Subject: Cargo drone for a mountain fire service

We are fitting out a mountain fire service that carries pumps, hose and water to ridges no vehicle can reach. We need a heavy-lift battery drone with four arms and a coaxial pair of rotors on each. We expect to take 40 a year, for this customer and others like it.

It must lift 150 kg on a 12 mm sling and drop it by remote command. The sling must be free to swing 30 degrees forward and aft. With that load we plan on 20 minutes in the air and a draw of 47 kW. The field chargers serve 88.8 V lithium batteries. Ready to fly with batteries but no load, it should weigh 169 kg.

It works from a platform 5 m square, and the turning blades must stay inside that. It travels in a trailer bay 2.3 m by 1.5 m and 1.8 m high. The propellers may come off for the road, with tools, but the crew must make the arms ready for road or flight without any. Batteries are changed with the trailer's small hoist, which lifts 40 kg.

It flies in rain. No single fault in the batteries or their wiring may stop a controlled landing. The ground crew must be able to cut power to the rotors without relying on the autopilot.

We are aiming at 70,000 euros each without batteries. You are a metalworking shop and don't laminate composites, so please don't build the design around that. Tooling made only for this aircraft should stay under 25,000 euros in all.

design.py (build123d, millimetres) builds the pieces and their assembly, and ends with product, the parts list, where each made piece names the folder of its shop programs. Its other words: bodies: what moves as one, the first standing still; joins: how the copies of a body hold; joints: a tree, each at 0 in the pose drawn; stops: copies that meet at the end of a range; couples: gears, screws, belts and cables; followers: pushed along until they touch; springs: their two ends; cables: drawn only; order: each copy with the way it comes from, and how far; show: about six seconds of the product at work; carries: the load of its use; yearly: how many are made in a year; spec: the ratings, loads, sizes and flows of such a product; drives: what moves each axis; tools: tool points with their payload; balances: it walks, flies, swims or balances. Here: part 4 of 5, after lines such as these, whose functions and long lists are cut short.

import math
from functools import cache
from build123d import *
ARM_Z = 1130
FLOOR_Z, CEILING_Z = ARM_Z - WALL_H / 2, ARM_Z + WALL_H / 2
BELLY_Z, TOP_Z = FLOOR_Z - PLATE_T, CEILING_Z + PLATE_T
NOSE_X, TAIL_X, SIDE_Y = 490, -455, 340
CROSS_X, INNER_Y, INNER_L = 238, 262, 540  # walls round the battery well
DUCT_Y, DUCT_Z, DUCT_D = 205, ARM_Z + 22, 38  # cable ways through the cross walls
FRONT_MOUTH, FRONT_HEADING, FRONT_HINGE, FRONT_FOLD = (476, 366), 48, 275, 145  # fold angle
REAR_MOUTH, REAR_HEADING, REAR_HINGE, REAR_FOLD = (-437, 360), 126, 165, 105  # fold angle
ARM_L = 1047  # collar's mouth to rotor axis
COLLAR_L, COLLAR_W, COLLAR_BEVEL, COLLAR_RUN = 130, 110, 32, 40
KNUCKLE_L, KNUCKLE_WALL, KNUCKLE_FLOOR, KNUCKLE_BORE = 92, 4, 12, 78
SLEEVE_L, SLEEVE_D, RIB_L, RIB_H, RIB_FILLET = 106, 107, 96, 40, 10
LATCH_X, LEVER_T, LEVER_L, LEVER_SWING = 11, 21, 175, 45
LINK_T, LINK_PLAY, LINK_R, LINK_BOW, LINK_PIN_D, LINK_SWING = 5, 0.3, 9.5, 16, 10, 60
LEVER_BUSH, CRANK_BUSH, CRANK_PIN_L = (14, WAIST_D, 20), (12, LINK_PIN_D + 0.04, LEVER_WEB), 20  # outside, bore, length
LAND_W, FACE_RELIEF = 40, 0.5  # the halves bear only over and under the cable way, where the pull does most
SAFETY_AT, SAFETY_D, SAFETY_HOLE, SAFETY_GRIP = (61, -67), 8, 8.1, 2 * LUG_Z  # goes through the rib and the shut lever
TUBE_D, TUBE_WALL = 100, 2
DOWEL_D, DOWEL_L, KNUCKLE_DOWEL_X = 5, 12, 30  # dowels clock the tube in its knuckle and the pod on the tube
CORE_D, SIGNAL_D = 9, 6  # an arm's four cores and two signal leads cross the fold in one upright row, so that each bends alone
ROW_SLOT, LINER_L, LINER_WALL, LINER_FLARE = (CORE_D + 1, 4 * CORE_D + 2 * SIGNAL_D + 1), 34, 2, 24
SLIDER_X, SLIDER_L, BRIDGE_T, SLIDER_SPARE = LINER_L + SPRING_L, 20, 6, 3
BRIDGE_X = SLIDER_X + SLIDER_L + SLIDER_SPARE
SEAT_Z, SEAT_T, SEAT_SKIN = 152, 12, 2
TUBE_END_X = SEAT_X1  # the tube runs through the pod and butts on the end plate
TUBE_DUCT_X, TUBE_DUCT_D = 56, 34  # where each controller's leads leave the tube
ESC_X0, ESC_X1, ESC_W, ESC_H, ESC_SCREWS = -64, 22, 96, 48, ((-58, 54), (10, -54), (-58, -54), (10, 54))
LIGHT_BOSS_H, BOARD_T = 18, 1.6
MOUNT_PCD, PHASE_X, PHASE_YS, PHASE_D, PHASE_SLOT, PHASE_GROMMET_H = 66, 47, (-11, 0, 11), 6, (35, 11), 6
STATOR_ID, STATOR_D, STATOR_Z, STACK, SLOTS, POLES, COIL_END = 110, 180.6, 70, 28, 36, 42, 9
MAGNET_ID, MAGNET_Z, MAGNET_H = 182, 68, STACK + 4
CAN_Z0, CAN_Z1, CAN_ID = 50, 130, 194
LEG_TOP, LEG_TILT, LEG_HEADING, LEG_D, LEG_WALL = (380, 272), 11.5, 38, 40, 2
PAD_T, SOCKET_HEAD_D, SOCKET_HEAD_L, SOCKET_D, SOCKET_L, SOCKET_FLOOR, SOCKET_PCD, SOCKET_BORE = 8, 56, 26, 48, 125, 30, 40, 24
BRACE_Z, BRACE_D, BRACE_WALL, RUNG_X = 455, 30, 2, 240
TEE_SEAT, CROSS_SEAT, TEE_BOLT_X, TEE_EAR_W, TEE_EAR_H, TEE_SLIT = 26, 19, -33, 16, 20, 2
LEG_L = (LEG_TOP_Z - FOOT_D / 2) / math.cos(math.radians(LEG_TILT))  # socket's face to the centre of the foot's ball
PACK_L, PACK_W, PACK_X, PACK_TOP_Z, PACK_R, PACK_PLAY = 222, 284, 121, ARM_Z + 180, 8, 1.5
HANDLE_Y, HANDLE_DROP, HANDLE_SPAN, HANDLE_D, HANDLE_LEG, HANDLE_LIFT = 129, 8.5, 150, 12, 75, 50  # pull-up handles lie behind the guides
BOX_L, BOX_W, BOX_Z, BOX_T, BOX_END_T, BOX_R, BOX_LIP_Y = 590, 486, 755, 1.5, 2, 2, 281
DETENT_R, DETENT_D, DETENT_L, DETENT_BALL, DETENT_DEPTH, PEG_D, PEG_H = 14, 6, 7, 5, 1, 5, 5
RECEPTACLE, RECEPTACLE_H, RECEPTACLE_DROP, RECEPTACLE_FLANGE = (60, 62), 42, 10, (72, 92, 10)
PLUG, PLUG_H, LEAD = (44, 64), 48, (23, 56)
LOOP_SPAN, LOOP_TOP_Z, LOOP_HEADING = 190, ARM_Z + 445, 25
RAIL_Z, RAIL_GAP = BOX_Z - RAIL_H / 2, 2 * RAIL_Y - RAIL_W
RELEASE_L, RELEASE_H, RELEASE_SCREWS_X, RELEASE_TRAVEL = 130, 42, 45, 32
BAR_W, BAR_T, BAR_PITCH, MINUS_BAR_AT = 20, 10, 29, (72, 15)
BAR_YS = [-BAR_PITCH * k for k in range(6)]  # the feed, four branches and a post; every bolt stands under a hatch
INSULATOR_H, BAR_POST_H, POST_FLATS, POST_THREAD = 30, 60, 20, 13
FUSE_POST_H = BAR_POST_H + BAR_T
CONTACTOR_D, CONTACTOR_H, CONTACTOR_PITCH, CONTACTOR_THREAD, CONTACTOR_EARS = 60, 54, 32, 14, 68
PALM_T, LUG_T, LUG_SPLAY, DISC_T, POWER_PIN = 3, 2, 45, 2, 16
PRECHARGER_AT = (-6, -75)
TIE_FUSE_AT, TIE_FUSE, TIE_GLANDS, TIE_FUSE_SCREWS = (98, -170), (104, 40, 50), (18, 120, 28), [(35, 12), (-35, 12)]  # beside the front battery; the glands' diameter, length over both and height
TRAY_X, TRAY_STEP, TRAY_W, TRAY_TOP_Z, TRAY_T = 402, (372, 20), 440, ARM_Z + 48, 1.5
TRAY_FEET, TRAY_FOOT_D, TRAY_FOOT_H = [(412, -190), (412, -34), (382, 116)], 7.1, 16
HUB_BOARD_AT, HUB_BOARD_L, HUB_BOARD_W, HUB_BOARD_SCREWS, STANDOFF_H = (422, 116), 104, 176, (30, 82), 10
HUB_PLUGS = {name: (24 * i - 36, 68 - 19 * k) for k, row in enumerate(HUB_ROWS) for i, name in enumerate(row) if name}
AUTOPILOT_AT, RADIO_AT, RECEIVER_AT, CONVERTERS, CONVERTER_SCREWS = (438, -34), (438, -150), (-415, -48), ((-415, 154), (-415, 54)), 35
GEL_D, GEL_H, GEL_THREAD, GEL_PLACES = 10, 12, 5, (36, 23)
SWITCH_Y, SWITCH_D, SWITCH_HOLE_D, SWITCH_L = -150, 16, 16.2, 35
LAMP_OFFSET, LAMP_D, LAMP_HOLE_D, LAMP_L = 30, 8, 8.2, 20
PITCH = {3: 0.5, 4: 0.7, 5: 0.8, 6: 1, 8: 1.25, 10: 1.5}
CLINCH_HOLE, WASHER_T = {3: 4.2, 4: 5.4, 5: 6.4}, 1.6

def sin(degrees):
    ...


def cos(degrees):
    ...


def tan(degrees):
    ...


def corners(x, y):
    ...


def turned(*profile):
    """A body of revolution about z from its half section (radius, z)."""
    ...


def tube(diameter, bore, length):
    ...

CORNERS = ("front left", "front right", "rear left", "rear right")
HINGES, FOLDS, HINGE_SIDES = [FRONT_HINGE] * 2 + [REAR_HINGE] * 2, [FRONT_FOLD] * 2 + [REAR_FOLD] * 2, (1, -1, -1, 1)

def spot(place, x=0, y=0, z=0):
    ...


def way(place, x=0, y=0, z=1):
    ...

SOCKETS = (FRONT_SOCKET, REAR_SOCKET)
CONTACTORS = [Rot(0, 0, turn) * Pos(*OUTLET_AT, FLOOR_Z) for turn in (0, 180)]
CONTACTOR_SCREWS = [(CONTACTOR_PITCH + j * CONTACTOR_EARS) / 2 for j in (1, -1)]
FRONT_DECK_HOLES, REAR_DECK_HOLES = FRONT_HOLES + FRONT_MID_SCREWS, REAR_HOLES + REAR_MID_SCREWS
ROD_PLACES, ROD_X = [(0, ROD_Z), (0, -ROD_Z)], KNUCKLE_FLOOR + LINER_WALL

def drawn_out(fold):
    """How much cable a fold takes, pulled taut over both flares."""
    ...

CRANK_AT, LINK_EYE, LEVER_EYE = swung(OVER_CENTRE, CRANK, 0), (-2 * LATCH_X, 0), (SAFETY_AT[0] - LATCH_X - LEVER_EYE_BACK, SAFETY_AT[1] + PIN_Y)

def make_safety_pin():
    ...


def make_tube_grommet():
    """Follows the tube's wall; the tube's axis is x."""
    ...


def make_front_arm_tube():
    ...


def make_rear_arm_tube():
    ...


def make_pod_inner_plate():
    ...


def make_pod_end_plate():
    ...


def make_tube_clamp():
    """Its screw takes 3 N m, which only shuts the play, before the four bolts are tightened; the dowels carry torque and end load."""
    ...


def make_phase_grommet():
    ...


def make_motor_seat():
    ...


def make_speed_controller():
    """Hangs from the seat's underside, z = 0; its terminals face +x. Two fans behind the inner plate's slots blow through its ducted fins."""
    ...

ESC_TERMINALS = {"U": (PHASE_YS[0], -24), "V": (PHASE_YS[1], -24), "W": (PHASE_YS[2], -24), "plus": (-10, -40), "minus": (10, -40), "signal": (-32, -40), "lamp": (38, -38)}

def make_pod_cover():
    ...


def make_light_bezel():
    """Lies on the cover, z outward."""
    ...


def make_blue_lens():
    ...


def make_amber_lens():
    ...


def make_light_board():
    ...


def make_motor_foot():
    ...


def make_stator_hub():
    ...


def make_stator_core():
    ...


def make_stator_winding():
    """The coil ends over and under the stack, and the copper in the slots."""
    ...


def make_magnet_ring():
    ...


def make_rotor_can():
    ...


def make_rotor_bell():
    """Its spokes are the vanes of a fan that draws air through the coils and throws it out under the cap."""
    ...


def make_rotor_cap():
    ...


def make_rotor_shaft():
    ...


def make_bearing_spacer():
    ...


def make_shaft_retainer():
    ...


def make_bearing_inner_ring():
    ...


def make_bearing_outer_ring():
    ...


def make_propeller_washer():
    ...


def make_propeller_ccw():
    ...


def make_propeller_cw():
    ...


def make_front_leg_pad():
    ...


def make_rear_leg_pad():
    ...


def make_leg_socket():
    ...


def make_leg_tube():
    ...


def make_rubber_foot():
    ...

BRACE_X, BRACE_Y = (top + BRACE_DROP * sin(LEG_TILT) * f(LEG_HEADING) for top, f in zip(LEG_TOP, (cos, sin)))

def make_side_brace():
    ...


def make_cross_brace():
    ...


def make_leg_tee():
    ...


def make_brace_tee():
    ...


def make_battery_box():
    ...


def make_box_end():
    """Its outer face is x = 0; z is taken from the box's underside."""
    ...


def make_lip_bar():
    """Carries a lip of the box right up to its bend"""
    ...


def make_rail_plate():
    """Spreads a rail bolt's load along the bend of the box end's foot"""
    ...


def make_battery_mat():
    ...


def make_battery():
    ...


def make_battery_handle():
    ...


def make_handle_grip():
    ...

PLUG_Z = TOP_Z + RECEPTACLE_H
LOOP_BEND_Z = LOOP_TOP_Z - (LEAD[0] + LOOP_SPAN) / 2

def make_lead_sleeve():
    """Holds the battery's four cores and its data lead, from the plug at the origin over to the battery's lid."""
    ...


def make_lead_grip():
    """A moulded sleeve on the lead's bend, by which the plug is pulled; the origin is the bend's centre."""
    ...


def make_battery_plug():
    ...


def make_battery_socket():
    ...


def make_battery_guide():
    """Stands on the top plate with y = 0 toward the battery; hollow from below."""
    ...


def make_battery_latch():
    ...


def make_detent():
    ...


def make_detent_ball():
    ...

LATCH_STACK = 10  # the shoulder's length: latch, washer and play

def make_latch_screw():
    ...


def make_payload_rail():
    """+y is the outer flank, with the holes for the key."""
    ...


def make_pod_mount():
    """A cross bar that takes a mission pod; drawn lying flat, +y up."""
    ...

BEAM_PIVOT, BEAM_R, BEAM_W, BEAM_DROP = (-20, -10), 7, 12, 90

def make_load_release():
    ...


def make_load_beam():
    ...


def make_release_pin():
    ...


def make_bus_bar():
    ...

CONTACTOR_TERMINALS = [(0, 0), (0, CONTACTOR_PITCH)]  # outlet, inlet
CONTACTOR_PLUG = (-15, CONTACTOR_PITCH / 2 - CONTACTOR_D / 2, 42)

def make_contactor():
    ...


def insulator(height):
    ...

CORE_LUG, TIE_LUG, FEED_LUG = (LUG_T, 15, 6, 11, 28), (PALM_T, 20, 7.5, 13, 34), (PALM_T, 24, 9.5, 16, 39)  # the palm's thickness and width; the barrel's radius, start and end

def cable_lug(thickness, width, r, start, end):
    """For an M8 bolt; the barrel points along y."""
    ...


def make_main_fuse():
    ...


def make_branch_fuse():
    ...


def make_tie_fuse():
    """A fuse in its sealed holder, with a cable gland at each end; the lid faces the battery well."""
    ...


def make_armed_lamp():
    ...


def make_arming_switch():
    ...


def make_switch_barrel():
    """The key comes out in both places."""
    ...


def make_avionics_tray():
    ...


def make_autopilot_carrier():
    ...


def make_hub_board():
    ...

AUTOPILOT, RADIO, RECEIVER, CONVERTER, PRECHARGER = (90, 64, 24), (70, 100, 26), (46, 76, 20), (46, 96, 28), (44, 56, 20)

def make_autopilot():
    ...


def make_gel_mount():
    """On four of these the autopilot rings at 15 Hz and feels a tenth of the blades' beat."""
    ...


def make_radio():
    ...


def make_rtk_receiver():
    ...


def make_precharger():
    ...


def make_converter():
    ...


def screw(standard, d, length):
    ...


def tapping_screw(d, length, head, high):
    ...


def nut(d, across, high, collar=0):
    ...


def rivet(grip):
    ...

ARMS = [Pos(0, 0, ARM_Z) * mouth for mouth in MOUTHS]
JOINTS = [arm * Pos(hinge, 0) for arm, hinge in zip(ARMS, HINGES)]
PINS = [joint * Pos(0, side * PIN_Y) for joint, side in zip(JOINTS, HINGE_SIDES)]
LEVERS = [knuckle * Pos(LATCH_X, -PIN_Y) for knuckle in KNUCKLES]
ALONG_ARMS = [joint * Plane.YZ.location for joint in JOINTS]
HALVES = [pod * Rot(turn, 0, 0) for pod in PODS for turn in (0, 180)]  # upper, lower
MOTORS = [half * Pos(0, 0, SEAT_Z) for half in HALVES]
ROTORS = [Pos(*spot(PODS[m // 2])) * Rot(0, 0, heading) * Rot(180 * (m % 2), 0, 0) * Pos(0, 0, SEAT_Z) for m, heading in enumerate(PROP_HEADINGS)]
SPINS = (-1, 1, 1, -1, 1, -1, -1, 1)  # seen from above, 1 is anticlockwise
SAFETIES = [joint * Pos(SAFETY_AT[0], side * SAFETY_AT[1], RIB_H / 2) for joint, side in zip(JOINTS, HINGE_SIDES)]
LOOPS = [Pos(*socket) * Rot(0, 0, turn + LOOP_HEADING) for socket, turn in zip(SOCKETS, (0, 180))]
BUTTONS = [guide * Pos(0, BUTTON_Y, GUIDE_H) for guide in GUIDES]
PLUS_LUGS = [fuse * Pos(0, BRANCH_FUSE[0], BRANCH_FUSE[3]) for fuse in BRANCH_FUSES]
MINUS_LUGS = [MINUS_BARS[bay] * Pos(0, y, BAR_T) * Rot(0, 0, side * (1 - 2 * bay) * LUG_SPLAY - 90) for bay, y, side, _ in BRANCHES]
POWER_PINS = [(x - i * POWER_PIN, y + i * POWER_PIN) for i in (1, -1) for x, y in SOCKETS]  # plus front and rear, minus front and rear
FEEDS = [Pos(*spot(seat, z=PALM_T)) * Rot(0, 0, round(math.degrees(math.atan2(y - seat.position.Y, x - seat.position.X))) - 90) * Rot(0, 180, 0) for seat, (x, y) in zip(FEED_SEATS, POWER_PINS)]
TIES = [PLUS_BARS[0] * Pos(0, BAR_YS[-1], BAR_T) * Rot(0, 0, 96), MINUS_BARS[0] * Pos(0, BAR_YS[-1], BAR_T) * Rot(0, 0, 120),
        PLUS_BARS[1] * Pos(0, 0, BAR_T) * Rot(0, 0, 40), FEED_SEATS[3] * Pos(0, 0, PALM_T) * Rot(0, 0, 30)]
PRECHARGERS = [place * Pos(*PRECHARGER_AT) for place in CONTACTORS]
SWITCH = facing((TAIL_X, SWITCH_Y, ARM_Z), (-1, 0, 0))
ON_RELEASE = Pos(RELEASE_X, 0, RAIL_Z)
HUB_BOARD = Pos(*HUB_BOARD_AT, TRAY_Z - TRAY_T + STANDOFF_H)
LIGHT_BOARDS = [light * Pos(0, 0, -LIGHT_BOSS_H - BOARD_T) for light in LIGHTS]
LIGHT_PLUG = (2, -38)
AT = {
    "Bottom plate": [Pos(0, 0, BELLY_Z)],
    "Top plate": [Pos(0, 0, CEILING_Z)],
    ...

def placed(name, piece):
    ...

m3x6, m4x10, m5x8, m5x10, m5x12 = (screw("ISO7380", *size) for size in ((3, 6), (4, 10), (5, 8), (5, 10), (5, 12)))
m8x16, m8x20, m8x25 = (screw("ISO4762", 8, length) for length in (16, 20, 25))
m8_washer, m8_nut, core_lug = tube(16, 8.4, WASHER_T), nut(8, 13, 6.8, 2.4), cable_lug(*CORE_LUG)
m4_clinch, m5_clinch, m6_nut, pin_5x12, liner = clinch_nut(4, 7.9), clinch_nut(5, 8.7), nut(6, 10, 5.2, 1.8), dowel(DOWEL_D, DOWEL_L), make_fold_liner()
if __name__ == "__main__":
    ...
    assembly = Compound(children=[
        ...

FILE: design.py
        *placed("Safety pin", make_safety_pin()),  # Safety pin
        *placed("Front arm tube", make_front_arm_tube()),  # Front arm tube
        *placed("Rear arm tube", make_rear_arm_tube()),  # Rear arm tube
        *placed("Pod inner plate", make_pod_inner_plate()),  # Pod inner plate
        *placed("Pod end plate", make_pod_end_plate()),  # Pod end plate
        *placed("Tube clamp", make_tube_clamp()),  # Tube clamp
        *placed("Clamp dowel", pin_5x12),  # Clamp dowel
        *placed("Clamp bolt", screw("ISO4762", 6, 30)),  # Clamp bolt
        *placed("Clamp nut", m6_nut),  # Clamp nut
        *placed("End bolt", screw("ISO7380", 6, 30)),  # End bolt
        *placed("End nut", m6_nut),  # End nut
        *placed("Pinch screw", screw("ISO4762", 6, 45)),  # Pinch screw
        *placed("Tube grommet", make_tube_grommet()),  # Tube grommet
        *placed("Motor seat", make_motor_seat()),  # Motor seat
        *placed("Seat screw", screw("ISO7380", 6, 16)),  # Seat screw
        *placed("Speed controller", make_speed_controller()),  # Speed controller
        *placed("Controller screw", m4x10),  # Controller screw
        *placed("Pod cover", make_pod_cover()),  # Pod cover
        *placed("Cover screw", screw("ISO7380", 4, 8)),  # Cover screw
        *placed("Light bezel", make_light_bezel()),  # Light bezel
        *placed("Bezel screw", m4x10),  # Bezel screw
        *placed("Bezel nut", m4_clinch),  # Bezel nut
        *placed("Blue lens", make_blue_lens()),  # Blue lens
        *placed("Amber lens", make_amber_lens()),  # Amber lens
        *placed("Light board", make_light_board()),  # Light board
        *placed("Light board screw", tapping_screw(2.9, 9.5, 5.5, 2.4)),  # Light board screw
        *placed("Motor foot", make_motor_foot()),  # Motor foot
        *placed("Phase grommet", make_phase_grommet()),  # Phase grommet
        *placed("Stator hub", make_stator_hub()),  # Stator hub
        *placed("Motor screw", screw("ISO4762", 6, 20)),  # Motor screw
        *placed("Stator core", make_stator_core()),  # Stator core
        *placed("Stator winding", make_stator_winding()),  # Stator winding
        *placed("Bearing outer ring", make_bearing_outer_ring()),  # Bearing outer ring
        *placed("Bearing inner ring", make_bearing_inner_ring()),  # Bearing inner ring
        *placed("Bearing spacer", make_bearing_spacer()),  # Bearing spacer
        *placed("Rotor shaft", make_rotor_shaft()),  # Rotor shaft
        *placed("Shaft retainer", make_shaft_retainer()),  # Shaft retainer
        *placed("Retainer screw", m8x20),  # Retainer screw
        *placed("Rotor bell", make_rotor_bell()),  # Rotor bell
        *placed("Rotor can", make_rotor_can()),  # Rotor can
        *placed("Magnet ring", make_magnet_ring()),  # Magnet ring
        *placed("Rotor cap", make_rotor_cap()),  # Rotor cap
        *placed("Cap screw", m4x10),  # Cap screw
        *placed("Propeller CCW", make_propeller_ccw()),  # Propeller CCW
        *placed("Propeller CW", make_propeller_cw()),  # Propeller CW
        *placed("Propeller washer", make_propeller_washer()),  # Propeller washer
        *placed("Propeller screw", screw("ISO4762", 8, 55)),  # Propeller screw
        *placed("Front leg pad", make_front_leg_pad()),  # Front leg pad
        *placed("Rear leg pad", make_rear_leg_pad()),  # Rear leg pad
        *placed("Pad screw", m8x25),  # Pad screw
        *placed("Leg socket", make_leg_socket()),  # Leg socket
        *placed("Socket screw", screw("ISO7380", 6, 20)),  # Socket screw
        *placed("Leg tube", make_leg_tube()),  # Leg tube
        *placed("Rubber foot", make_rubber_foot()),  # Rubber foot
        *placed("Leg tee", make_leg_tee()),  # Leg tee
        *placed("Tee bolt", screw("ISO4762", 5, 25)),  # Tee bolt
        *placed("Tee nut", nut(5, 8, 4.7, 1.5)),  # Tee nut
        *placed("Side brace", make_side_brace()),  # Side brace
        *placed("Brace tee", make_brace_tee()),  # Brace tee
        *placed("Cross brace", make_cross_brace()),  # Cross brace
        *placed("Battery box", make_battery_box()),  # Battery box
        *placed("Box end", make_box_end()),  # Box end
        *placed("Box rivet", rivet(BOX_T + BOX_END_T)),  # Box rivet
        *placed("Lip bar", make_lip_bar()),  # Lip bar
        *placed("Box screw", m5x12),  # Box screw
        *placed("Battery mat", make_battery_mat()),  # Battery mat
        *placed("Battery", make_battery()),  # Battery
        *placed("Battery handle", make_battery_handle()),  # Battery handle
        *placed("Handle grip", make_handle_grip()),  # Handle grip
        *placed("Lead sleeve", make_lead_sleeve()),  # Lead sleeve
        *placed("Lead grip", make_lead_grip()),  # Lead grip
        *placed("Battery plug", make_battery_plug()),  # Battery plug
        *placed("Battery socket", make_battery_socket()),  # Battery socket
        *placed("Battery socket screw", screw("ISO7380", 4, 16)),  # Battery socket screw
        *placed("Battery socket nut", m4_clinch),  # Battery socket nut
        *placed("Battery guide", make_battery_guide()),  # Battery guide
        *placed("Guide screw", m5x8),  # Guide screw
        *placed("Guide nut", m5_clinch),  # Guide nut
        *placed("Guide insert", turned((3, 0), (3, -10), (3.5, -10), (3.5, 0))),  # Guide insert
        *placed("Battery latch", make_battery_latch()),  # Battery latch
        *placed("Detent", make_detent()),  # Detent
        *placed("Detent ball", make_detent_ball()),  # Detent ball
        *placed("Button washer", m8_washer),  # Button washer
        *placed("Latch screw", make_latch_screw()),  # Latch screw
        *placed("Payload rail", make_payload_rail()),  # Payload rail
        *placed("Rail bolt", m8x20),  # Rail bolt
        *placed("Rail plate", make_rail_plate()),  # Rail plate
        *placed("Rail nut", m8_nut),  # Rail nut
        *placed("Pod mount", make_pod_mount()),  # Pod mount
        *placed("Rail screw", screw("ISO4762", 6, 12)),  # Rail screw
        *placed("Load release", make_load_release()),  # Load release
        *placed("Load beam", make_load_beam()),  # Load beam
        *placed("Release pin", make_release_pin()),  # Release pin
        *placed("Insulator", insulator(INSULATOR_H)),  # Insulator
        *placed("Bar post", insulator(BAR_POST_H)),  # Bar post
        *placed("Fuse post", insulator(FUSE_POST_H)),  # Fuse post
        *placed("Insulator screw", screw("ISO7380", 8, 12)),  # Insulator screw
        *placed("Contactor", make_contactor()),  # Contactor
        *placed("Contactor screw", m5x10),  # Contactor screw
        *placed("Precharger", make_precharger()),  # Precharger
        *placed("Bus bar", make_bus_bar()),  # Bus bar
        *placed("Main fuse", make_main_fuse()),  # Main fuse
        *placed("Branch fuse", make_branch_fuse()),  # Branch fuse
        *placed("Tie fuse", make_tie_fuse()),  # Tie fuse
        *placed("Tie fuse screw", m5x10),  # Tie fuse screw
        *placed("Plus lug", core_lug),  # Plus lug
        *placed("Minus lug", core_lug),  # Minus lug
        *placed("Tie lug", cable_lug(*TIE_LUG)),  # Tie lug
        *placed("Feed lug", cable_lug(*FEED_LUG)),  # Feed lug
        *placed("Disc spring", tube(18, 8.4, DISC_T)),  # Disc spring
        *placed("Bar bolt", m8x25),  # Bar bolt
        *placed("Post bolt", m8x20),  # Post bolt
        *placed("Branch fuse screw", m8x16),  # Branch fuse screw
        *placed("Main fuse bolt", m8x20),  # Main fuse bolt
        *placed("Feed bolt", m8x25),  # Feed bolt
        *placed("Tie bolt", screw("ISO4762", 8, 30)),  # Tie bolt
        *placed("Plus lug bolt", m8x20),  # Plus lug bolt
        *placed("Lug screw", m8x16),  # Lug screw
        *placed("Armed lamp", make_armed_lamp()),  # Armed lamp
        *placed("Lamp nut", nut(LAMP_D, 13, 4)),  # Lamp nut
        *placed("Arming switch", make_arming_switch()),  # Arming switch
        *placed("Switch barrel", make_switch_barrel()),  # Switch barrel
        *placed("Switch nut", nut(SWITCH_D, 24, 8)),  # Switch nut
        *placed("Avionics tray", make_avionics_tray()),  # Avionics tray
        *placed("Tray nut", m5_clinch),  # Tray nut
        *placed("Tray foot", tube(TRAY_FOOT_D, 5, TRAY_FOOT_H)),  # Tray foot
        *placed("Tray screw", m5x8),  # Tray screw
        *placed("Standoff", tube(CLINCH_HOLE[3], 3, STANDOFF_H)),  # Standoff
        *placed("Hub board", make_hub_board()),  # Hub board
        *placed("Hub board screw", m3x6),  # Hub board screw
        *placed("Autopilot carrier", make_autopilot_carrier()),  # Autopilot carrier
        *placed("Carrier screw", m3x6),  # Carrier screw
        *placed("Gel mount", make_gel_mount()),  # Gel mount
        *placed("Gel mount screw", m3x6),  # Gel mount screw
        *placed("Autopilot", make_autopilot()),  # Autopilot
        *placed("Radio", make_radio()),  # Radio
        *placed("RTK receiver", make_rtk_receiver()),  # RTK receiver
        *placed("Converter", make_converter()),  # Converter
        *placed("Converter screw", m5x10),  # Converter screw
    ])


# ================================================================ Pieces
ALLOY, HARD_ALLOY, SHEET, PROFILE = "aluminium 6061-T6", "aluminium 7075-T6", "aluminium 5052-H32", "aluminium 6063-T6"
BLACK, SLATE, GREY, CARBON, NYLON, STEEL = "#16181c anodised", "#262c35 anodised", "#4b5057 anodised", "#1e2126 paint", "#23272e plastic", "#24262a zinc"
SLEEVE = f"adhesive-lined flat cable sleeve {LEAD[1]} x {LEAD[0]} with pull grip"
STATOR = f"frameless outer-rotor stator 181 x {STACK}, 36 slots, 30 rpm/V, 100 V 14 kW"
PACK = "lithium-ion battery pack 24S 88.8 V 88 Ah 10C in a metal case with two pull-up handles and a hoist eye; BMS protection and thermistor on terminated CAN, fused 5 A outlet"
PLUNGER = f"smooth ball plunger {DETENT_D} x {DETENT_L}, 12 N"
KEY_SWITCH = "sealed two-pole key switch, 24 V 2 A, M16 x 1"
RELEASE = "servo cargo hook with a hinged load beam, 12 V 20 W, 800 N at 15 mm/s on its pin, 300 kg, PWM, with position sensor"


def made(material, finish, *names, **more):
    return {name: {"folder": name.lower().replace(" ", "_"), "material": material, "finish": finish, **more} for name in names}


def standard(kind, *names, finish=STEEL):
    return {name: {"bought": kind, "finish": finish} for name in names}


def locked(kind, *names, **more):
    return standard(f"{kind} with thread lock", *names, **more)


def unit(kind, material, finish, grams, *threads):
    return {"bought": kind, "material": material, "finish": finish, "grams": grams, **({"threads": list(threads)} if threads else {})}


def thread(d, start, end, male=False, pitch=None):
    return {"male": male, "d": d, "pitch": pitch or PITCH[d], "from": list(start), "to": list(end)}


def carbon_tube(diameter, wall, length, more=""):
    return unit(f"carbon fibre tube {diameter} x {wall}, cut to {length:.0f}{more}", "carbon fibre", CARBON, round(math.pi * (diameter - wall) * wall * length * 1.55e-3))


PIECES = {
    **made(HARD_ALLOY, SLATE, "Bottom plate", "Top plate"),
    **made(ALLOY, SLATE, "Collar", "Front deck", "Rear deck"),
    **made(ALLOY, "aluminium", "Side strip"),
    **made(PROFILE, SLATE, "Side wall", "Inner wall", "Cross wall", "Nose wall", "Tail wall"),
    **made(ALLOY, BLACK, "Front root", "Rear root"),
    **made(HARD_ALLOY, BLACK, "Front knuckle", "Rear knuckle", "Arm knuckle", "Latch lever", "Rotor bell", "Pod inner plate", "Front leg pad", "Rear leg pad", "Lip bar", "Rail plate"),
    **made(ALLOY, BLACK, "Pod end plate", "Tube clamp", "Motor seat", "Motor foot", "Stator hub", "Rotor can", "Propeller washer",
           "Leg socket", "Leg tee", "Battery latch", "Payload rail", "Pod mount"),
    **made(ALLOY, GREY, "Rotor cap"),
    **made(ALLOY, "aluminium", "Bearing spacer", "Slider rod"),
    **made("wear steel 450 HB", "zinc steel", "Latch link"),
    **made("stainless steel 304", "stainless steel", "Slider spring"),
    **made("alloy steel 42CrMo4", STEEL, "Hinge pin", "Latch pin", "Rotor shaft", "Shaft retainer"),
    **made(SHEET, BLACK, "Pod cover"),
    **made(SHEET, GREY, "Battery box", "Box end"),
    **made(SHEET, "aluminium", "Avionics tray", "Autopilot carrier"),
    **made("PA12", NYLON, "Pin keeper", "Light bezel", "Brace tee", "Pack post", "Cable slider", "Rod bridge"),
    **made("PA12", NYLON, "Root liner", "Arm liner", folder="fold_liner"),
    **made("PA6-GF30", NYLON, "Battery guide"),
    **made("resin", "#1d3cf0 plastic", "Blue lens"),
    **made("resin", "#f2a81c plastic", "Amber lens"),
    **made("rubber EPDM", "black rubber", "Battery mat", "Phase grommet"),
    **made("foam", "black rubber", "Front gasket", "Rear gasket"),
    **made("copper", "copper", "Bus bar"),
    **made("FR4", "green plastic", "Light board", "Hub board"),
    **locked("ISO7380 M3x6", "Hub board screw", "Gel mount screw", "Carrier screw"),
    **locked("ISO7380 M4x8", "Cover screw"),
    **locked("ISO7380 M4x10", "Controller screw", "Bezel screw", "Cap screw"),
    **locked("ISO7380 M4x16", "Battery socket screw"),
    **locked("ISO7380 M5x8", "Wall screw", "Tray screw", "Guide screw"),
    **locked("ISO7380 M5x10", "Converter screw", "Contactor screw", "Tie fuse screw"),
    **locked("ISO7380 M5x10", "Strip screw", finish="stainless steel"),
    **locked("ISO7380 M5x12", "Box screw", "Deck screw"),
    **locked("ISO7380 M5x16", "Root screw"),
    **locked("ISO7380 M6x16", "Seat screw"),
    **locked("ISO7380 M6x20", "Socket screw"),
    **locked("ISO7380 M8x12", "Insulator screw"),
    **locked("ISO7380 M8x16", "Collar screw"),
    **locked("ISO4762 M5x10", "Knuckle screw"),
    **locked("ISO4762 M6x12", "Rail screw"),
    **locked("ISO4762 M6x20", "Motor screw"),
    **locked("ISO4762 M6x45", "Pinch screw"),
    **locked("ISO4762 M8x16", "Branch fuse screw", "Lug screw"),
    **locked("ISO4762 M8x20", "Retainer screw", "Post bolt", "Main fuse bolt", "Plus lug bolt"),
    **locked("ISO4762 M8x25", "Pad screw", "Bar bolt", "Feed bolt"),
    **locked("ISO4762 M8x30", "Tie bolt"),
    **locked("ISO4762 M8x55", "Propeller screw"),
    **standard("ISO4762 M5x25", "Tee bolt"),
    **standard("ISO4762 M6x30", "Clamp bolt"),
    **standard("ISO7380 M6x30", "End bolt"),
    **standard("ISO4762 M8x20", "Rail bolt"),
    **standard("ISO7040 M5", "Tee nut"),
    **standard("ISO7040 M6", "Clamp nut", "End nut"),
    **standard("ISO7040 M8", "Rail nut", "Latch nut"),
    **standard("ISO7040 M10", "Hinge nut"),
    **standard("ISO4035 M10", "Antenna nut"),
    **standard("ISO4035 M16x1", "Switch nut"),
    **standard("ISO4035 M8x0.75", "Lamp nut"),
    **standard("ISO7089 M5", "Deck washer"),
    **standard("ISO7089 M8", "Latch washer", "Button washer"),
    **standard("ISO7089 M10", "Hinge washer"),
    **standard(f"ISO2338 {DOWEL_D}x{DOWEL_L}", "Knuckle dowel", "Clamp dowel", finish="stainless steel"),
    **standard("TAPPING 2.9x9.5", "Light board screw"),
    **standard("INSERT M6x10", "Guide insert", finish="brass"),
    **standard("CLINCH M4", "Bezel nut", finish="zinc steel"),
    **standard("CLINCH M5", "Tray nut", finish="zinc steel"),
    **standard("CLINCH M5", "Guide nut", "Deck nut", finish="stainless steel"),  # this and the next are the hardened stainless kind, which clinches into 7075
    **standard("CLINCH M4", "Battery socket nut", finish="stainless steel"),
    **standard("STANDOFF M3x10", "Standoff", finish="zinc steel"),
    **standard(f"STANDOFF M5x{TRAY_FOOT_H}", "Tray foot", finish="zinc steel"),
    **standard("RIVET 4x3.5", "Box rivet", finish="aluminium"),
    **standard("BEARING 6005", "Bearing outer ring", "Bearing inner ring", finish="steel"),  # 2RS, with the C4 clearance that two tight rings need
    "Front arm tube": carbon_tube(TUBE_D, TUBE_WALL, ARM_L + TUBE_END_X - FRONT_HINGE - KNUCKLE_FLOOR, " and drilled, with a glass outer ply"),
    "Rear arm tube": carbon_tube(TUBE_D, TUBE_WALL, ARM_L + TUBE_END_X - REAR_HINGE - KNUCKLE_FLOOR, " and drilled, with a glass outer ply"),
    "Leg tube": carbon_tube(LEG_D, LEG_WALL, LEG_L - SOCKET_FLOOR),
    "Side brace": carbon_tube(BRACE_D, BRACE_WALL, 2 * (BRACE_X - TEE_SEAT)),
    "Cross brace": carbon_tube(BRACE_D, BRACE_WALL, 2 * (BRACE_Y - CROSS_SEAT)),
    "Propeller CCW": unit("carbon propeller 73 x 24 in, CCW", "carbon fibre", "#31353b paint", 1000),
    "Propeller CW": unit("carbon propeller 73 x 24 in, CW", "carbon fibre", "#31353b paint", 1000),
    "Stator core": unit(STATOR, "electrical steel", "steel", 1720),
    "Stator winding": unit(STATOR, "copper", "copper", 940),
    "Magnet ring": unit(f"frameless outer rotor {CAN_ID} x {MAGNET_H}, back iron with {POLES} magnets", "steel", "steel", 840),
    "Speed controller": unit("sealed sensorless FOC speed controller 24S 150 A, 200 A peak, regenerating, PWM and CAN, with two IP68 fans and a fused 12 V lamp outlet", "aluminium", BLACK, 850),
    "Hinge bush": unit("flanged bronze bush 14 x 16 x 17", "bronze", "bronze", 9),
    "Latch bush": unit("flanged bronze bush 10 x 14 x 10", "bronze", "bronze", 8),
    "Lever bush": unit("PTFE-lined bronze bush 12 x 14 x 20", "bronze", "bronze", 6),
    "Crank bush": unit("PTFE-lined bronze bush 10 x 12 x 10", "bronze", "bronze", 3),
    "Crank pin": unit(f"hardened dowel pin ISO 8734 {LINK_PIN_D} m6 x {CRANK_PIN_L}, type C1", "stainless steel 420", "stainless steel", 12),
    "Link pin": unit(f"hardened ball-lock pin {LINK_PIN_D} x {RIB_H}, 100 kN in double shear", "stainless steel", "stainless steel", 45),
    "Safety pin": unit(f"ball-lock pin {SAFETY_D} x {SAFETY_GRIP}", "stainless steel", "stainless steel", 45),
    "Detent": unit(PLUNGER, "stainless steel", "stainless steel", 0.7),
    "Detent ball": unit(PLUNGER, "stainless steel", "stainless steel", 0.5),
    "Latch screw": unit(f"shoulder screw 8 x {LATCH_STACK}, M6, with thread lock", "steel", STEEL, 10, thread(6, (0, 0, -LATCH_STACK), (0, 0, -LATCH_STACK - 9), True)),
    "Duct grommet": unit("cable grommet 38 x 32 for 1.5 mm sheet", "rubber EPDM", "black rubber", 4),
    "Tube grommet": unit("cable grommet 34 x 28 for 2 mm sheet", "rubber EPDM", "black rubber", 3),
    "Plate grommet": unit("cable grommet 12 x 5 for 2.5 mm sheet", "rubber EPDM", "black rubber", 1),
    "Box grommet": unit("cable grommet 12 x 5 for 1.5 mm sheet", "rubber EPDM", "black rubber", 1),
    "Rubber foot": unit("rubber ferrule 40", "rubber EPDM", "black rubber", 32),
    "Battery": unit(PACK, "aluminium", "#b9bcbb paint", 31650),
    "Battery handle": unit(PACK, "aluminium", "aluminium", 90),
    "Handle grip": unit(PACK, "foam", "black rubber", 6),
    "Lead sleeve": unit(SLEEVE, "PVC", "black plastic", 180),
    "Lead grip": unit(SLEEVE, "PVC", "#46505c plastic", 30),
    "Battery plug": unit("keyed, latching, touch-proof power plug 120 V 800 A, two poles and four auxiliary pins", "PA6", "#46505c plastic", 260),
    "Battery socket": unit("keyed, touch-proof power socket 120 V 800 A, two poles and four auxiliary pins, IP67 with flange gasket", "PA6", NYLON, 340),
    "Contactor": unit("sealed DC contactor 900 V 600 A, 800 A for 5 min, for either direction of current; normally open, 12 V coil with economiser, auxiliary contact", "PA6-GF30", "black plastic", 520,
                      *[thread(8, (x, y, BAR_POST_H), (x, y, BAR_POST_H - CONTACTOR_THREAD)) for x, y in CONTACTOR_TERMINALS], *[thread(5, (0, y, 0), (0, y, 11)) for y in CONTACTOR_SCREWS]),
    "Precharger": unit("sealed pre-charge controller 12 V for a 120 V bus, with its resistor and coil driver; closes the contactor within 3 V", "ABS", "black plastic", 60),
    "Main fuse": unit("semiconductor fuse 150 V DC 800 A with two bolted blades, breaks 100 kA", "ceramic", "white plastic", 200),
    "Branch fuse": unit("class T fuse 160 V DC 200 A with two bolted blades, breaks 20 kA", "ceramic", "white plastic", 70),
    "Tie fuse": unit("semiconductor fuse 150 V DC 400 A, breaks 100 kA, in a sealed holder with glands for 50 mm2 cable", "PA6-GF30", "black plastic", 400,
                     *[thread(5, (x, y, 0), (x, y, 11)) for x, y in TIE_FUSE_SCREWS]),
    "Disc spring": unit("conical spring washer DIN 6796 M8, drawn flat as tightened", "spring steel", "zinc steel", 3),
    "Armed lamp": unit("sealed LED panel lamp 12 V 0.2 W, red, M8 x 0.75", "brass", "red plastic", 7, thread(LAMP_D, (0, 0, 0), (0, 0, -12), True, 0.75)),
    "Arming switch": unit(KEY_SWITCH, "stainless steel", "stainless steel", 30, thread(SWITCH_D, (0, 0, 0), (0, 0, -14), True, 1)),
    "Switch barrel": unit(KEY_SWITCH, "stainless steel", "stainless steel", 6),
    **{name: unit(f"standoff insulator {height} x M8, 600 V", "bakelite", "red plastic", grams, thread(8, (0, 0, 0), (0, 0, POST_THREAD)), thread(8, (0, 0, height), (0, 0, height - POST_THREAD)))
       for name, height, grams in (("Insulator", INSULATOR_H, 28), ("Bar post", BAR_POST_H, 48), ("Fuse post", FUSE_POST_H, 55))},
    **{name: unit("crimp lug 25 mm2 M8", "copper", "tin", 11) for name in ("Plus lug", "Minus lug")},
    "Tie lug": unit("crimp lug 50 mm2 M8", "copper", "tin", 25),
    "Feed lug": unit("crimp lug 95 mm2 M8", "copper", "tin", 45),
    "Converter": unit("sealed DC-DC converter 60-110 V to 12 V 10 A, fused input", "aluminium", BLACK, 220, *[thread(5, (0, j * CONVERTER_SCREWS, 0), (0, j * CONVERTER_SCREWS, 11)) for j in (1, -1)]),
    "Autopilot": unit("autopilot 12 V 6 W with triple IMU, barometer, nine PWM outputs, three switch inputs, two CAN ports, two serial ports and two supply inputs", "aluminium", GREY, 150,
                      *[thread(3, (x, y, 0), (x, y, GEL_THREAD + 1)) for x, y in corners(*GEL_PLACES)]),
    "Gel mount": unit(f"silicone gel mount {GEL_D} x {GEL_H}, M3 stud and M3 thread, 0.35 N/mm", "silicone", "#3f6fb0 rubber", 2,
                      thread(3, (0, 0, 0), (0, 0, GEL_THREAD + 0.5)), thread(3, (0, 0, GEL_H), (0, 0, GEL_H + GEL_THREAD), True)),
    "Radio": unit("encrypted control and telemetry radio 12 V 8 W, with two latching stop relays", "aluminium", BLACK, 190),
    "RTK receiver": unit("RTK satellite receiver with heading, 12 V 2 W, serial", "aluminium", GREY, 80),
    "Antenna": unit("helical GNSS and 900 MHz antenna, M10 stud", "ABS", "black plastic", 45, thread(10, (0, 0, 0), (0, 0, -13), True)),
    "Load release": unit(RELEASE, "aluminium", BLACK, 1300, *[thread(6, (x, j * RAIL_GAP / 2, 0), (x, j * (RAIL_GAP / 2 - 14), 0)) for x, j in corners(RELEASE_SCREWS_X, 1)]),
    "Load beam": unit(RELEASE, "stainless steel", "stainless steel", 105),
    "Release pin": unit(RELEASE, "stainless steel", "stainless steel", 16),
}


# ================================================================ Bodies, joins and joints
def copies(*names, part=0, of=1):
    """The copies of these pieces, or one of so many equal shares of them."""
    return [f"{name}-{k + 1}" for name in names for k in range(len(AT[name])) if k * of // len(AT[name]) == part]

def joined(how, name, *hosts):
    """Each copy of a piece with its share of the hosts."""
    mine, theirs = copies(name), copies(*hosts)
    return [[copy, theirs[k * len(theirs) // len(mine)], how] for k, copy in enumerate(mine)]


ROOT_KNUCKLES, ARM_TUBES = copies("Front knuckle", "Rear knuckle"), copies("Front arm tube", "Rear arm tube")
LEG_PADS = copies("Front leg pad", "Rear leg pad")
DECK_WASHERS = {"Front deck-1": copies("Deck washer")[:len(FRONT_DECK_HOLES)], "Rear deck-1": copies("Deck washer")[len(FRONT_DECK_HOLES):]}
PROPELLERS = [f"Propeller {'CCW' if spin > 0 else 'CW'}-{SPINS[:m + 1].count(spin)}" for m, spin in enumerate(SPINS)]
ROTOR_NAMES = [f"{corner} {deck} rotor" for corner in CORNERS for deck in ("upper", "lower")]
PACK_NAMES = ("front battery", "rear battery")
PACK_PARTS = ("Battery", "Lead sleeve", "Lead grip", "Battery plug")
ARM_PARTS = ("Arm knuckle", "Arm liner", "Slider rod", "Slider spring", "Rod bridge", "Knuckle dowel", "Hinge bush", "Latch pin", "Latch bush", "Latch washer", "Latch nut",
             "Pod inner plate", "Pod end plate", "Tube clamp", "Clamp dowel", "Clamp bolt", "Clamp nut", "End bolt", "End nut", "Pinch screw", "Tube grommet", "Motor seat", "Seat screw",
             "Speed controller", "Controller screw", "Pod cover", "Cover screw", "Light bezel", "Bezel screw", "Bezel nut", "Blue lens", "Amber lens", "Light board", "Light board screw",
             "Motor foot", "Phase grommet", "Stator hub", "Motor screw", "Stator core", "Stator winding", "Bearing outer ring")
ROTOR_PARTS = ("Rotor shaft", "Bearing inner ring", "Bearing spacer", "Shaft retainer", "Retainer screw", "Rotor bell", "Rotor can", "Magnet ring", "Rotor cap", "Cap screw",
               "Propeller washer", "Propeller screw")
FOLD_PARTS = {"lever": ("Latch lever", "Lever bush", "Crank bush"), "links": ("Latch link", "Crank pin"), "link pin": ("Link pin",), "safety pin": ("Safety pin",), "slider": ("Cable slider",)}
BODIES = {
    "frame": ["Bottom plate-1"],
    **{f"{corner} arm": [ARM_TUBES[k], *copies(*ARM_PARTS, part=k, of=4)] for k, corner in enumerate(CORNERS)},
    **{f"{corner} {body}": copies(*names, part=k, of=4) for k, corner in enumerate(CORNERS) for body, names in FOLD_PARTS.items()},
    **{name: [PROPELLERS[m], *copies(*ROTOR_PARTS, part=m, of=8)] for m, name in enumerate(ROTOR_NAMES)},
    **{name: copies(*PACK_PARTS, part=k, of=2) for k, name in enumerate(PACK_NAMES)},
    **{f"battery handle {n}": [f"Battery handle-{n}", f"Handle grip-{n}"] for n in range(1, 5)},
    **{f"battery latch {n}": [f"Battery latch-{n}", f"Detent-{n}"] for n in range(1, 5)},
    **{f"detent {n}": [f"Detent ball-{n}"] for n in range(1, 5)},
    "arming key": ["Switch barrel-1"],
    "release pin": ["Release pin-1"],
    "load beam": ["Load beam-1"],
}
JOINS = [
    *joined("glue", "Collar", "Front root", "Rear root"),
    *joined("glue", "Front knuckle", "Front root"),
    *joined("glue", "Rear knuckle", "Rear root"),
    *joined("glue", "Arm knuckle", "Front arm tube", "Rear arm tube"),
    *joined("glue", "Root liner", "Front knuckle", "Rear knuckle"),
    *joined("glue", "Arm liner", "Arm knuckle"),
    *joined("press", "Knuckle dowel", "Arm knuckle"),
    *joined("press", "Clamp dowel", "Tube clamp"),
    *joined("glue", "Pin keeper", "Front knuckle"),
    *joined("press", "Hinge bush", "Arm knuckle"),  # this and the next three are sized to their drawn bores after pressing: plain bronze is reamed in line, lined bushes are burnished
    *joined("press", "Latch bush", "Arm knuckle"),
    *joined("press", "Lever bush", "Latch lever"),
    *joined("press", "Crank bush", "Latch lever"),
    *joined("press", "Latch link", "Crank pin"),
    *joined("glue", "Slider rod", "Arm liner"),
    *joined("glue", "Slider rod", "Rod bridge"),
    *joined("glue", "Pack post", "Bottom plate"),  # bedded in the walls' sealant; its pegs place it
    *joined("clamp", "Tube clamp", "Front arm tube", "Rear arm tube"),
    *joined("press", "Bezel nut", "Pod cover"),  # clinch nuts and standoffs: the sheet flows into their groove
    *joined("glue", "Blue lens", "Light bezel"),
    *joined("glue", "Amber lens", "Light bezel"),
    *joined("glue", "Stator core", "Stator hub"),
    *joined("press", "Bearing outer ring", "Stator hub"),
    *joined("press", "Bearing inner ring", "Rotor shaft"),
    *joined("press", "Rotor shaft", "Rotor bell"),
    *joined("glue", "Rotor can", "Rotor bell"),
    *joined("glue", "Magnet ring", "Rotor can"),
    *joined("glue", "Leg tube", "Leg socket"),
    *joined("press", "Rubber foot", "Leg tube"),
    *joined("clamp", "Leg tee", "Leg tube"),
    *[[f"Leg tee-{k + 1}", f"Side brace-{k % 2 + 1}", "glue"] for k in range(4)],
    *joined("glue", "Brace tee", "Side brace"),
    *[[f"Brace tee-{k + 1}", f"Cross brace-{k % 2 + 1}", "glue"] for k in range(4)],
    *joined("glue", "Battery mat", "Battery box"),
    *joined("press", "Guide nut", "Top plate"),
    *joined("press", "Deck nut", "Top plate"),
    *joined("press", "Battery socket nut", "Top plate"),
    *joined("glue", "Front gasket", "Front deck"),
    *joined("glue", "Rear gasket", "Rear deck"),
    *[[washer, deck, "glue"] for deck, washers in DECK_WASHERS.items() for washer in washers],
    *joined("press", "Detent", "Battery latch"),
    *joined("press", "Guide insert", "Battery guide"),  # knurled, and melted in with a hot tip
    *joined("press", "Duct grommet", "Cross wall"),  # this and the next three are squeezed in and held by their lips
    *joined("press", "Plate grommet", "Bottom plate"),
    *joined("press", "Box grommet", "Battery box"),
    *joined("press", "Tube grommet", "Front arm tube", "Rear arm tube"),
    *joined("press", "Phase grommet", "Motor seat"),
    *joined("glue", "Lead sleeve", "Battery"),  # the pack's maker anchors the lead in the lid and in the plug
    *joined("glue", "Lead sleeve", "Battery plug"),
    *joined("press", "Tray nut", "Avionics tray"),
    *joined("press", "Standoff", "Avionics tray"),
    *joined("press", "Tray foot", "Avionics tray"),
    *joined("glue", "Radio", "Avionics tray"),  # this and the next two sit on double-sided foam tape, which is cut to change them
    *joined("glue", "RTK receiver", "Bottom plate"),
    *joined("glue", "Precharger", "Bottom plate"),
]
STOWED = dict(zip(ROTOR_NAMES, (60, 68, -60, -69, 35, 19, -20, -13)))  # turns that lay the blades along the arms for folding
PIN_PULL, PACK_LIFT, LATCH_TURN, KEY_TURN = 85, 580, 90, 90


def unlocked(k):
    """What is set before an arm swings; a rear arm folds outside the front one."""
    side = (k % 2, k % 2 + 2)
    before = {f"{CORNERS[n]} {name}": turn for n in side if n <= k for name, turn in (("links", LINK_SWING), ("lever", LEVER_SWING))}
    before |= {ROTOR_NAMES[m]: STOWED[ROTOR_NAMES[m]] for n in side for m in (2 * n, 2 * n + 1)}
    return before | ({f"{CORNERS[k - 2]} fold": FRONT_FOLD} if k > 1 else {})


def joint(name, kind, on, moves, at, axis, **more):
    return {"name": name, "type": kind, "on": on, "moves": moves, "at": list(at), "axis": list(axis), **more}


AXES, STOPS, COUPLES, SPRINGS = [], [], [], []
for k, (corner, side) in enumerate(zip(CORNERS, HINGE_SIDES)):
    arm, fold, lever, links, link_pin, pin, slider = (f"{corner} {name}" for name in ("arm", "fold", "lever", "links", "link pin", "safety pin", "slider"))
    n, pinned, draw = k + 1, [f"Link pin-{k + 1}", f"Latch link-{2 * k + 1}"], drawn_out(FOLDS[k])
    AXES += [
        # The links hold the open arm; a folded one is held by its safety pin, dropped through both lugs and the rib
        joint(fold, "hinge", "frame", arm, spot(PINS[k]), (0, 0, side), range=[0, FOLDS[k]], after=unlocked(k), holds_by=pinned),
        joint(lever, "hinge", arm, lever, spot(LEVERS[k]), (0, 0, -side), range=[0, LEVER_SWING], after={links: LINK_SWING}, holds_by=[f"Safety pin-{n}", f"Latch lever-{n}"]),
        joint(links, "hinge", lever, links, spot(LEVERS[k], *CRANK_AT), (0, 0, side), range=[0, LINK_SWING], holds_by=pinned),
        joint(link_pin, "slide", "frame", link_pin, spot(AT["Link pin"][k]), (0, 0, 1), range=[0, PIN_PULL], loose=True),
        joint(pin, "slide", arm, pin, spot(SAFETIES[k]), (0, 0, 1), range=[0, PIN_PULL], loose=True),
        joint(slider, "slide", arm, slider, spot(JOINTS[k], SLIDER_X), way(JOINTS[k], -1, 0, 0), range=[0, draw])]
    STOPS += [{"joint": fold, "at": at, "between": [f"Arm knuckle-{n}", ROOT_KNUCKLES[k]]} for at in (0, FOLDS[k])]
    STOPS += [{"joint": lever, "at": at, "between": [f"Latch lever-{n}", f"Arm knuckle-{n}"]} for at in (0, LEVER_SWING)]
    STOPS += [{"joint": links, "at": LINK_SWING, "between": [pinned[1], f"Latch lever-{n}"]}]
    COUPLES += [{"follows": slider, "drive": fold, "ratio": round(draw / FOLDS[k], 4), "cable": True}]
    SPRINGS += [{"copy": f"Slider spring-{2 * k + m}", "from": [arm, list(spot(ALONG_ARMS[k], *at, LINER_L))], "to": [slider, list(spot(ALONG_ARMS[k], *at, SLIDER_X))]}
                for m, at in enumerate(ROD_PLACES, 1)]
AXES += [joint(name, "hinge", f"{CORNERS[m // 2]} arm", name, spot(ROTORS[m]), (0, 0, 1)) for m, name in enumerate(ROTOR_NAMES)]
for n, button in enumerate(BUTTONS, 1):
    latch, detent, handle = f"battery latch {n}", f"detent {n}", f"battery handle {n}"
    AXES += [joint(latch, "hinge", "frame", latch, spot(button), (0, 0, 1), range=[0, LATCH_TURN], holds_by=[f"Detent ball-{n}", f"Battery guide-{n}"]),
             joint(detent, "slide", latch, detent, spot(button, 0, DETENT_R), (0, 0, 1), range=[0, DETENT_DEPTH]),
             joint(handle, "slide", PACK_NAMES[(n - 1) // 2], handle, spot(AT["Battery handle"][n - 1]), (0, 0, 1), range=[0, HANDLE_LIFT], holds_by="hand", after={latch: LATCH_TURN})]
    STOPS += [{"joint": latch, "at": at, "between": [f"Battery latch-{n}", f"Battery guide-{n}"]} for at in (0, LATCH_TURN)]
FOLLOWERS = [{"joint": f"detent {n}", "between": [f"Detent ball-{n}", f"Battery guide-{n}"], "toward": -1} for n in range(1, 5)]
AXES += [joint("arming key", "hinge", "frame", "arming key", spot(SWITCH), (1, 0, 0), range=[0, KEY_TURN], holds_by=["Arming switch-1", "Switch barrel-1"])]
AXES += [joint(name, "slide", "frame", name, spot(AT["Battery"][k]), (0, 0, 1), range=[0, PACK_LIFT], comes_out=True, holds_by="hand",
               after={f"battery latch {2 * k + n}": LATCH_TURN for n in (1, 2)})
         for k, name in enumerate(PACK_NAMES)]
STOPS += [{"joint": name, "at": 0, "between": [f"Battery-{k + 1}", f"Battery mat-{k + 1}"]} for k, name in enumerate(PACK_NAMES)]
AXES += [joint("release", "slide", "frame", "release pin", spot(AT["Release pin"][0]), (1, 0, 0), range=[0, RELEASE_TRAVEL]),
         joint("load beam", "hinge", "frame", "load beam", spot(ON_RELEASE, 0, *BEAM_PIVOT), (-1, 0, 0), range=[0, BEAM_DROP], after={"release": RELEASE_TRAVEL}, holds_by=["Release pin-1", "Load beam-1"])]
STOPS += [{"joint": "load beam", "at": at, "between": ["Load beam-1", "Load release-1"]} for at in (0, BEAM_DROP)]
DRIVES = [{"joint": name, "by": [f"Stator core-{m + 1}", f"Magnet ring-{m + 1}"], "rated": 44, "peak": 64, "speed": 14400} for m, name in enumerate(ROTOR_NAMES)]
DRIVES += [{"joint": "release", "by": ["Load release-1", "Release pin-1"], "rated": 800, "peak": 1200, "speed": 15}]


# ================================================================ Harness
WORLD, CABLE_BEND, PLUG_TOP = Pos(0, 0, 0), 3.2, 14
ROW_ZS = {"minus": CORE_D / 2, "plus": 1.5 * CORE_D, "signal": 2 * CORE_D + SIGNAL_D / 2}  # of the upper motor; the lower one's mirror them
SLACK_X, SLACK_PITCH, SLACK_REACH, SLACK_WAVES = BRIDGE_X + 30, 85, 50, 5
CORE_LANES, CORE_SHIFTS = (101, 111), (-37, 6)  # from the contactor's outlet; front and rear, they step aside to pass the socket
DUCT_LANES = ((-6, 11), (6, 11), (0, 12), (-11.5, 5), (11.5, 5), (-3.5, 5.5), (13, -2), (-5.6, -7), (5.6, -7))  # outward and up from a duct's middle
# The height at which each lead leaves the hub board, so that they pass over each other, and the lanes of those that cross the front bay or go aft
LEAD_TIERS = (("key A",), ("front battery", "stop A"), ("radio", "release"), ("rear left upper", "rear right upper", "rear battery", "autopilot C", "stop B"),
              ("front left lower", "front right upper", "front right lower", "autopilot D"), ("autopilot A", "autopilot B", "receiver", "contactor A"),
              ("front left upper", "rear left lower", "rear right lower", "key B", "contactor B", "supply A", "supply B"))
TIERS = {name: ARM_Z + 12 + 7 * n for n, names in enumerate(LEAD_TIERS) for name in names}
TRUNK = {"front right upper": 372, "front right lower": 404, "rear right upper": 404, "rear right lower": 372, "rear battery": 372, "key B": 396, "contactor A": 372, "contactor B": 412,
         "supply B": 420}
DUCTED = {"rear left upper": 1, "rear left lower": 4, "supply A": 0, "key A": 3, "receiver": 2,
          "rear right upper": 1, "rear right lower": 4, "supply B": 0, "key B": 2, "contactor B": 3, "rear battery": 5}


def via(place, *points, body="frame", smooth=False):
    return [(body, Vector(spot(place, *at)), smooth) for at in points]


def cable(d, colour, *stretches):
    """Straight runs from corner to corner, each bend rounded; it flows through smooth points."""
    path = [corner for stretch in stretches for corner in stretch]
    runs = [(b[1] - a[1]).normalized() for a, b in zip(path, path[1:])]
    points = [(*path[0][:2], runs[0])]
    for (body, at, smooth), before, after in zip(path[1:], runs, runs[1:]):
        turn = before.get_angle(after)
        lead = max(CABLE_BEND * d * tan(turn / 2), 2)
        points += [(body, at, (before + after).normalized())] if smooth or turn < 0.1 else [(body, at - before * lead, before), (body, at + after * lead, after)]
    points.append((*path[-1][:2], runs[-1]))
    return {"d": d, "finish": f"{colour} rubber", "through": [[body, [round(v, 2) for v in at], [round(v, 4) for v in run]] for body, at, run in points]}


def through_arm(k, y, z0, z):
    """Into the root at y and z0, then in the upright row through both liners and the slider. Its waves in the tube give 138 mm; folding draws out 111 in front and 94 behind."""
    arm, flare = f"{CORNERS[k]} arm", FACE_RELIEF + LINER_FLARE
    waves = [(SLACK_X + SLACK_PITCH * (n + 0.5), SLACK_REACH * (-1) ** n, z) for n in range(SLACK_WAVES)]
    return (via(ARMS[k], (10 - COLLAR_L, y, z0)) + via(JOINTS[k], (-130, y, z), (-LINER_L - 20, 0, z), (-flare, 0, z)) + via(JOINTS[k], (flare, 0, z), body=arm)
            + via(JOINTS[k], (SLIDER_X, 0, z), (SLIDER_X + SLIDER_L, 0, z), body=f"{CORNERS[k]} slider")
            + via(JOINTS[k], (SLACK_X, 0, z), *waves, (SLACK_X + SLACK_PITCH * SLACK_WAVES, 0, z), body=arm))


def terminal(m, name, *reaches):
    """Points straight out from a speed controller's terminal."""
    y, z = ESC_TERMINALS[name]
    return via(MOTORS[m], *[(ESC_X1 + reach, y, z - SEAT_T) for reach in reaches], body=f"{CORNERS[m // 2]} arm")


def hub_plug(name):
    x, y = HUB_PLUGS[name]
    return via(HUB_BOARD, (x, y, BOARD_T + PLUG_TOP), (x, y, TIERS[name] - HUB_BOARD.position.Z))


def aft(j, lane, front=37, rear=24):
    """A lane through both ducts of one side, from the front bay to the rear one."""
    out, up = DUCT_LANES[lane]
    return via(WORLD, *[(x, j * (DUCT_Y + out), DUCT_Z + up) for x in (CROSS_X + front, -CROSS_X - rear)])


def trunk(name, y):
    """From the hub board across the front bay, over the arms' cores."""
    return hub_plug(name) + via(WORLD, (TRUNK[name], TRAY_STEP[1], TIERS[name]), (TRUNK[name], y, TIERS[name]))


def to_rear(name, j):
    y = j * (DUCT_Y + DUCT_LANES[DUCTED[name]][0])
    return (trunk(name, y) if j < 0 else hub_plug(name) + via(WORLD, (CROSS_X + 95, y, TIERS[name]))) + aft(j, DUCTED[name])


def lid_socket(place, size, j, top, shift=0):
    """Straight down from a height to one of the two sockets on a module's lid."""
    x, y, z = spot(place, shift, j * (size[1] / 2 - 12), size[2] + 5)
    return via(WORLD, (x, y, top), (x, y, z))


def socket_pin(bay, x, y, low):
    """Straight up to a pin under a battery socket."""
    return via(Pos(*SOCKETS[bay]), (x, y, low), (x, y, TOP_Z - RECEPTACLE_DROP))


def barrel(lug, sizes, reach=0):
    return via(lug, (0, sizes[4] + reach, sizes[2]))


def motor_cables(bay, n, side, lower):
    k, block, past_socket = 2 * bay + (side < 0), CONTACTORS[bay], side == 1 - 2 * bay
    m, arm, up, hinge, lane, out = 2 * k + lower, f"{CORNERS[k]} arm", 1 - 2 * lower, HINGE_SIDES[k], CORE_LANES[lower], []
    for pole, colour, lug, across in (("plus", "red", PLUS_LUGS[n], 15), ("minus", "black", MINUS_LUGS[n], 7)):
        local = block.inverse() * lug
        start, ahead = Vector(spot(local, 0, CORE_LUG[4], CORE_LUG[2])), Vector(way(local, y=1, z=0))
        height, aside = min(start.Z, 56) if past_socket and not bay else start.Z, lane + CORE_SHIFTS[bay]
        run = [(lane, 38, start.Z), (aside, 85, height), (aside, 235, height)] if past_socket else [(lane, BAR_YS[-1] - 20, height)]
        y, z = math.copysign(CORE_D / 2, ESC_TERMINALS[pole][0]), ROW_ZS[pole]
        out.append(cable(CORE_D, colour, via(block, start, start + ahead * ((lane - start.X) / ahead.X), *run), through_arm(k, hinge * up * across, FLOOR_Z + height - ARM_Z, up * z),
                         via(HALVES[m], (TUBE_DUCT_X - 50, y, z), (TUBE_DUCT_X + 2, y, z), body=arm), terminal(m, pole, TUBE_DUCT_X + 2 - ESC_X1, 0)))
    plug, z, riser = f"{CORNERS[k]} {('upper', 'lower')[lower]}", ROW_ZS["signal"], TUBE_DUCT_X - 11
    start = to_rear(plug, side) if bay else hub_plug(plug) if side > 0 else trunk(plug, -DUCT_Y)
    out.append(cable(SIGNAL_D, "grey", start, through_arm(k, hinge * 27 * (2 * bay - 1), 28 - 14 * lower, up * z),
                     via(HALVES[m], (riser, 0, z), (riser, 0, TUBE_D / 2 + 10), body=arm), terminal(m, "signal", riser - ESC_X1, 0)))
    out.append(cable(4, "grey", terminal(m, "lamp", 0, 16), via(LIGHT_BOARDS[m], (ESC_X1 + 16, LIGHT_PLUG[1], -32), (*LIGHT_PLUG, -32), (*LIGHT_PLUG, -PLUG_TOP), body=arm)))
    for phase, y in zip("UVW", PHASE_YS):
        coil = via(MOTORS[m], (PHASE_X, y, 28), (PHASE_X + 20, y, 50), (PHASE_X + 20, y, STATOR_Z - COIL_END), body=arm)
        out.append(cable(PHASE_D, "black", terminal(m, phase, 0, PHASE_X - ESC_X1), coil))
    return out


def power_cables():
    out = []
    for n, (feed, pin) in enumerate(zip(FEEDS, POWER_PINS)):
        out.append(cable(16, ("red", "black")[n // 2], barrel(feed, FEED_LUG), via(WORLD, (*pin, spot(feed, z=FEED_LUG[2])[2]), (*pin, TOP_Z - RECEPTACLE_DROP))))
    _, glands, gland_z = TIE_GLANDS
    into_fuse = lambda i: via(AT["Tie fuse"][0], (i * (glands / 2 + 24), 0, gland_z), (i * glands / 2, 0, gland_z))
    out.append(cable(11, "red", barrel(TIES[0], TIE_LUG), barrel(TIES[0], TIE_LUG, 10), aft(-1, 7, -26)[:1], into_fuse(1)))
    out.append(cable(11, "red", into_fuse(-1)[::-1], aft(-1, 7, -254, 42), via(CONTACTORS[1], (-2, 200, 77), (-34, 130, 77)),
                     barrel(TIES[2], TIE_LUG, 15), barrel(TIES[2], TIE_LUG)))
    out.append(cable(11, "black", barrel(TIES[1], TIE_LUG), barrel(TIES[1], TIE_LUG, 36), aft(-1, 8, 18, 82), via(CONTACTORS[1], (36, 190, 36), (40, 95, 36)),
                     barrel(TIES[3], TIE_LUG, 15), barrel(TIES[3], TIE_LUG)))
    for loop, pack in zip(LOOPS, PACK_NAMES):
        for d, colour, x, y in [(12.5, "red" if n < 0 else "black", 0, 6.25 * n) for n in (-3, -1, 1, 3)] + [(5, "grey", 6.4, 0)]:
            r = LOOP_SPAN / 2 + x
            bow = [(x, y, PLUG_Z + PLUG_H), (x, y, LOOP_BEND_Z - 20)] + [(r * cos(a) - LOOP_SPAN / 2, y, LOOP_BEND_Z + r * sin(a)) for a in range(0, 181, 15)]
            out.append(cable(d, colour, via(loop, *bow, (-LOOP_SPAN - x, y, LOOP_BEND_Z - 20), (-LOOP_SPAN - x, y, PACK_TOP_Z), body=pack, smooth=True)))
    over, (left, right) = ARM_Z + 33, AT["Converter"]
    out.append(cable(5, "red", socket_pin(0, 12, 23, over)[::-1], aft(1, 5, 50), via(WORLD, (-395, 180, over)), lid_socket(left, CONVERTER, -1, over, 2)))
    out.append(cable(5, "red", socket_pin(1, 12, 23, over)[::-1], via(WORLD, (-395, 10, over)), lid_socket(right, CONVERTER, 1, over, 2)))
    out.append(cable(5, "grey", to_rear("supply A", 1), via(WORLD, (-340, 198, over + 6)), lid_socket(left, CONVERTER, 1, over + 6, 2)))
    out.append(cable(5, "grey", to_rear("supply B", -1), via(WORLD, (-413, -175, over + 6)), lid_socket(right, CONVERTER, -1, over + 6, 2)))
    return out


def stop_cables():
    """Each chain: the key, the radio's relay, the precharger with its coil lead and a wire to each side of the contactor, and the lamp."""
    out, over = [], ARM_Z + 46
    to_key = lambda j: via(WORLD, (TAIL_X + SWITCH_L + 21, SWITCH_Y + 3 * j, ARM_Z + 3), (TAIL_X + SWITCH_L, SWITCH_Y + 3 * j, ARM_Z + 3))
    out.append(cable(4, "grey", to_rear("key A", 1), via(WORLD, (-432, 170, over), (-434, -85, over), (-413, -115, ARM_Z + 3)), to_key(1)))
    out.append(cable(4, "grey", to_rear("key B", -1), via(WORLD, (-315, -205, ARM_Z + 28), (-355, -170, ARM_Z + 3)), to_key(-1)))
    to_coil = lambda bay, top: lid_socket(PRECHARGERS[bay], PRECHARGER, -1, top, -9)
    out.append(cable(4, "grey", trunk("contactor A", spot(PRECHARGERS[0], y=12 - PRECHARGER[1] / 2)[1]), to_coil(0, TIERS["contactor A"])))
    out.append(cable(4, "grey", to_rear("contactor B", -1), via(WORLD, (-262, -140, over), (-262, 90, over)), to_coil(1, over)))
    for bay, (j, chain) in enumerate(((1, "A"), (-1, "B"))):
        block, high = CONTACTORS[bay], (CONTACTOR_H + BAR_POST_H) / 2
        from_lid = lambda shift, height: lid_socket(PRECHARGERS[bay], PRECHARGER, 1, FLOOR_Z + height, shift)[::-1]
        out.append(cable(4, "grey", hub_plug(f"stop {chain}"), via(WORLD, (RADIO_AT[0] + 10 * bay, TRAY_STEP[1], TIERS[f"stop {chain}"])),
                         lid_socket(AT["Radio"][0], RADIO, 1, TIERS[f"stop {chain}"], 10 * bay)))
        out.append(cable(4, "grey", from_lid(CONTACTOR_PLUG[0] - PRECHARGER_AT[0], CONTACTOR_PLUG[2]), via(block, CONTACTOR_PLUG)))
        out.append(cable(3, "red", from_lid(-PRECHARGER_AT[0], high), via(block, (0, -BAR_W / 2, high))))
        out.append(cable(3, "red", from_lid(-2, high - 6), via(block, (-22, -25, high), (-22, CONTACTOR_PITCH, high), (-BAR_W / 2, CONTACTOR_PITCH, high))))
        loop = [(TAIL_X + x, SWITCH_Y + j * y, ARM_Z - 3 * (y < LAMP_OFFSET)) for x, y in ((SWITCH_L, 3), (SWITCH_L + 11, 3), (SWITCH_L + 11, LAMP_OFFSET), (LAMP_L, LAMP_OFFSET))]
        out.append(cable(3, "grey", via(WORLD, *loop)))
    return out
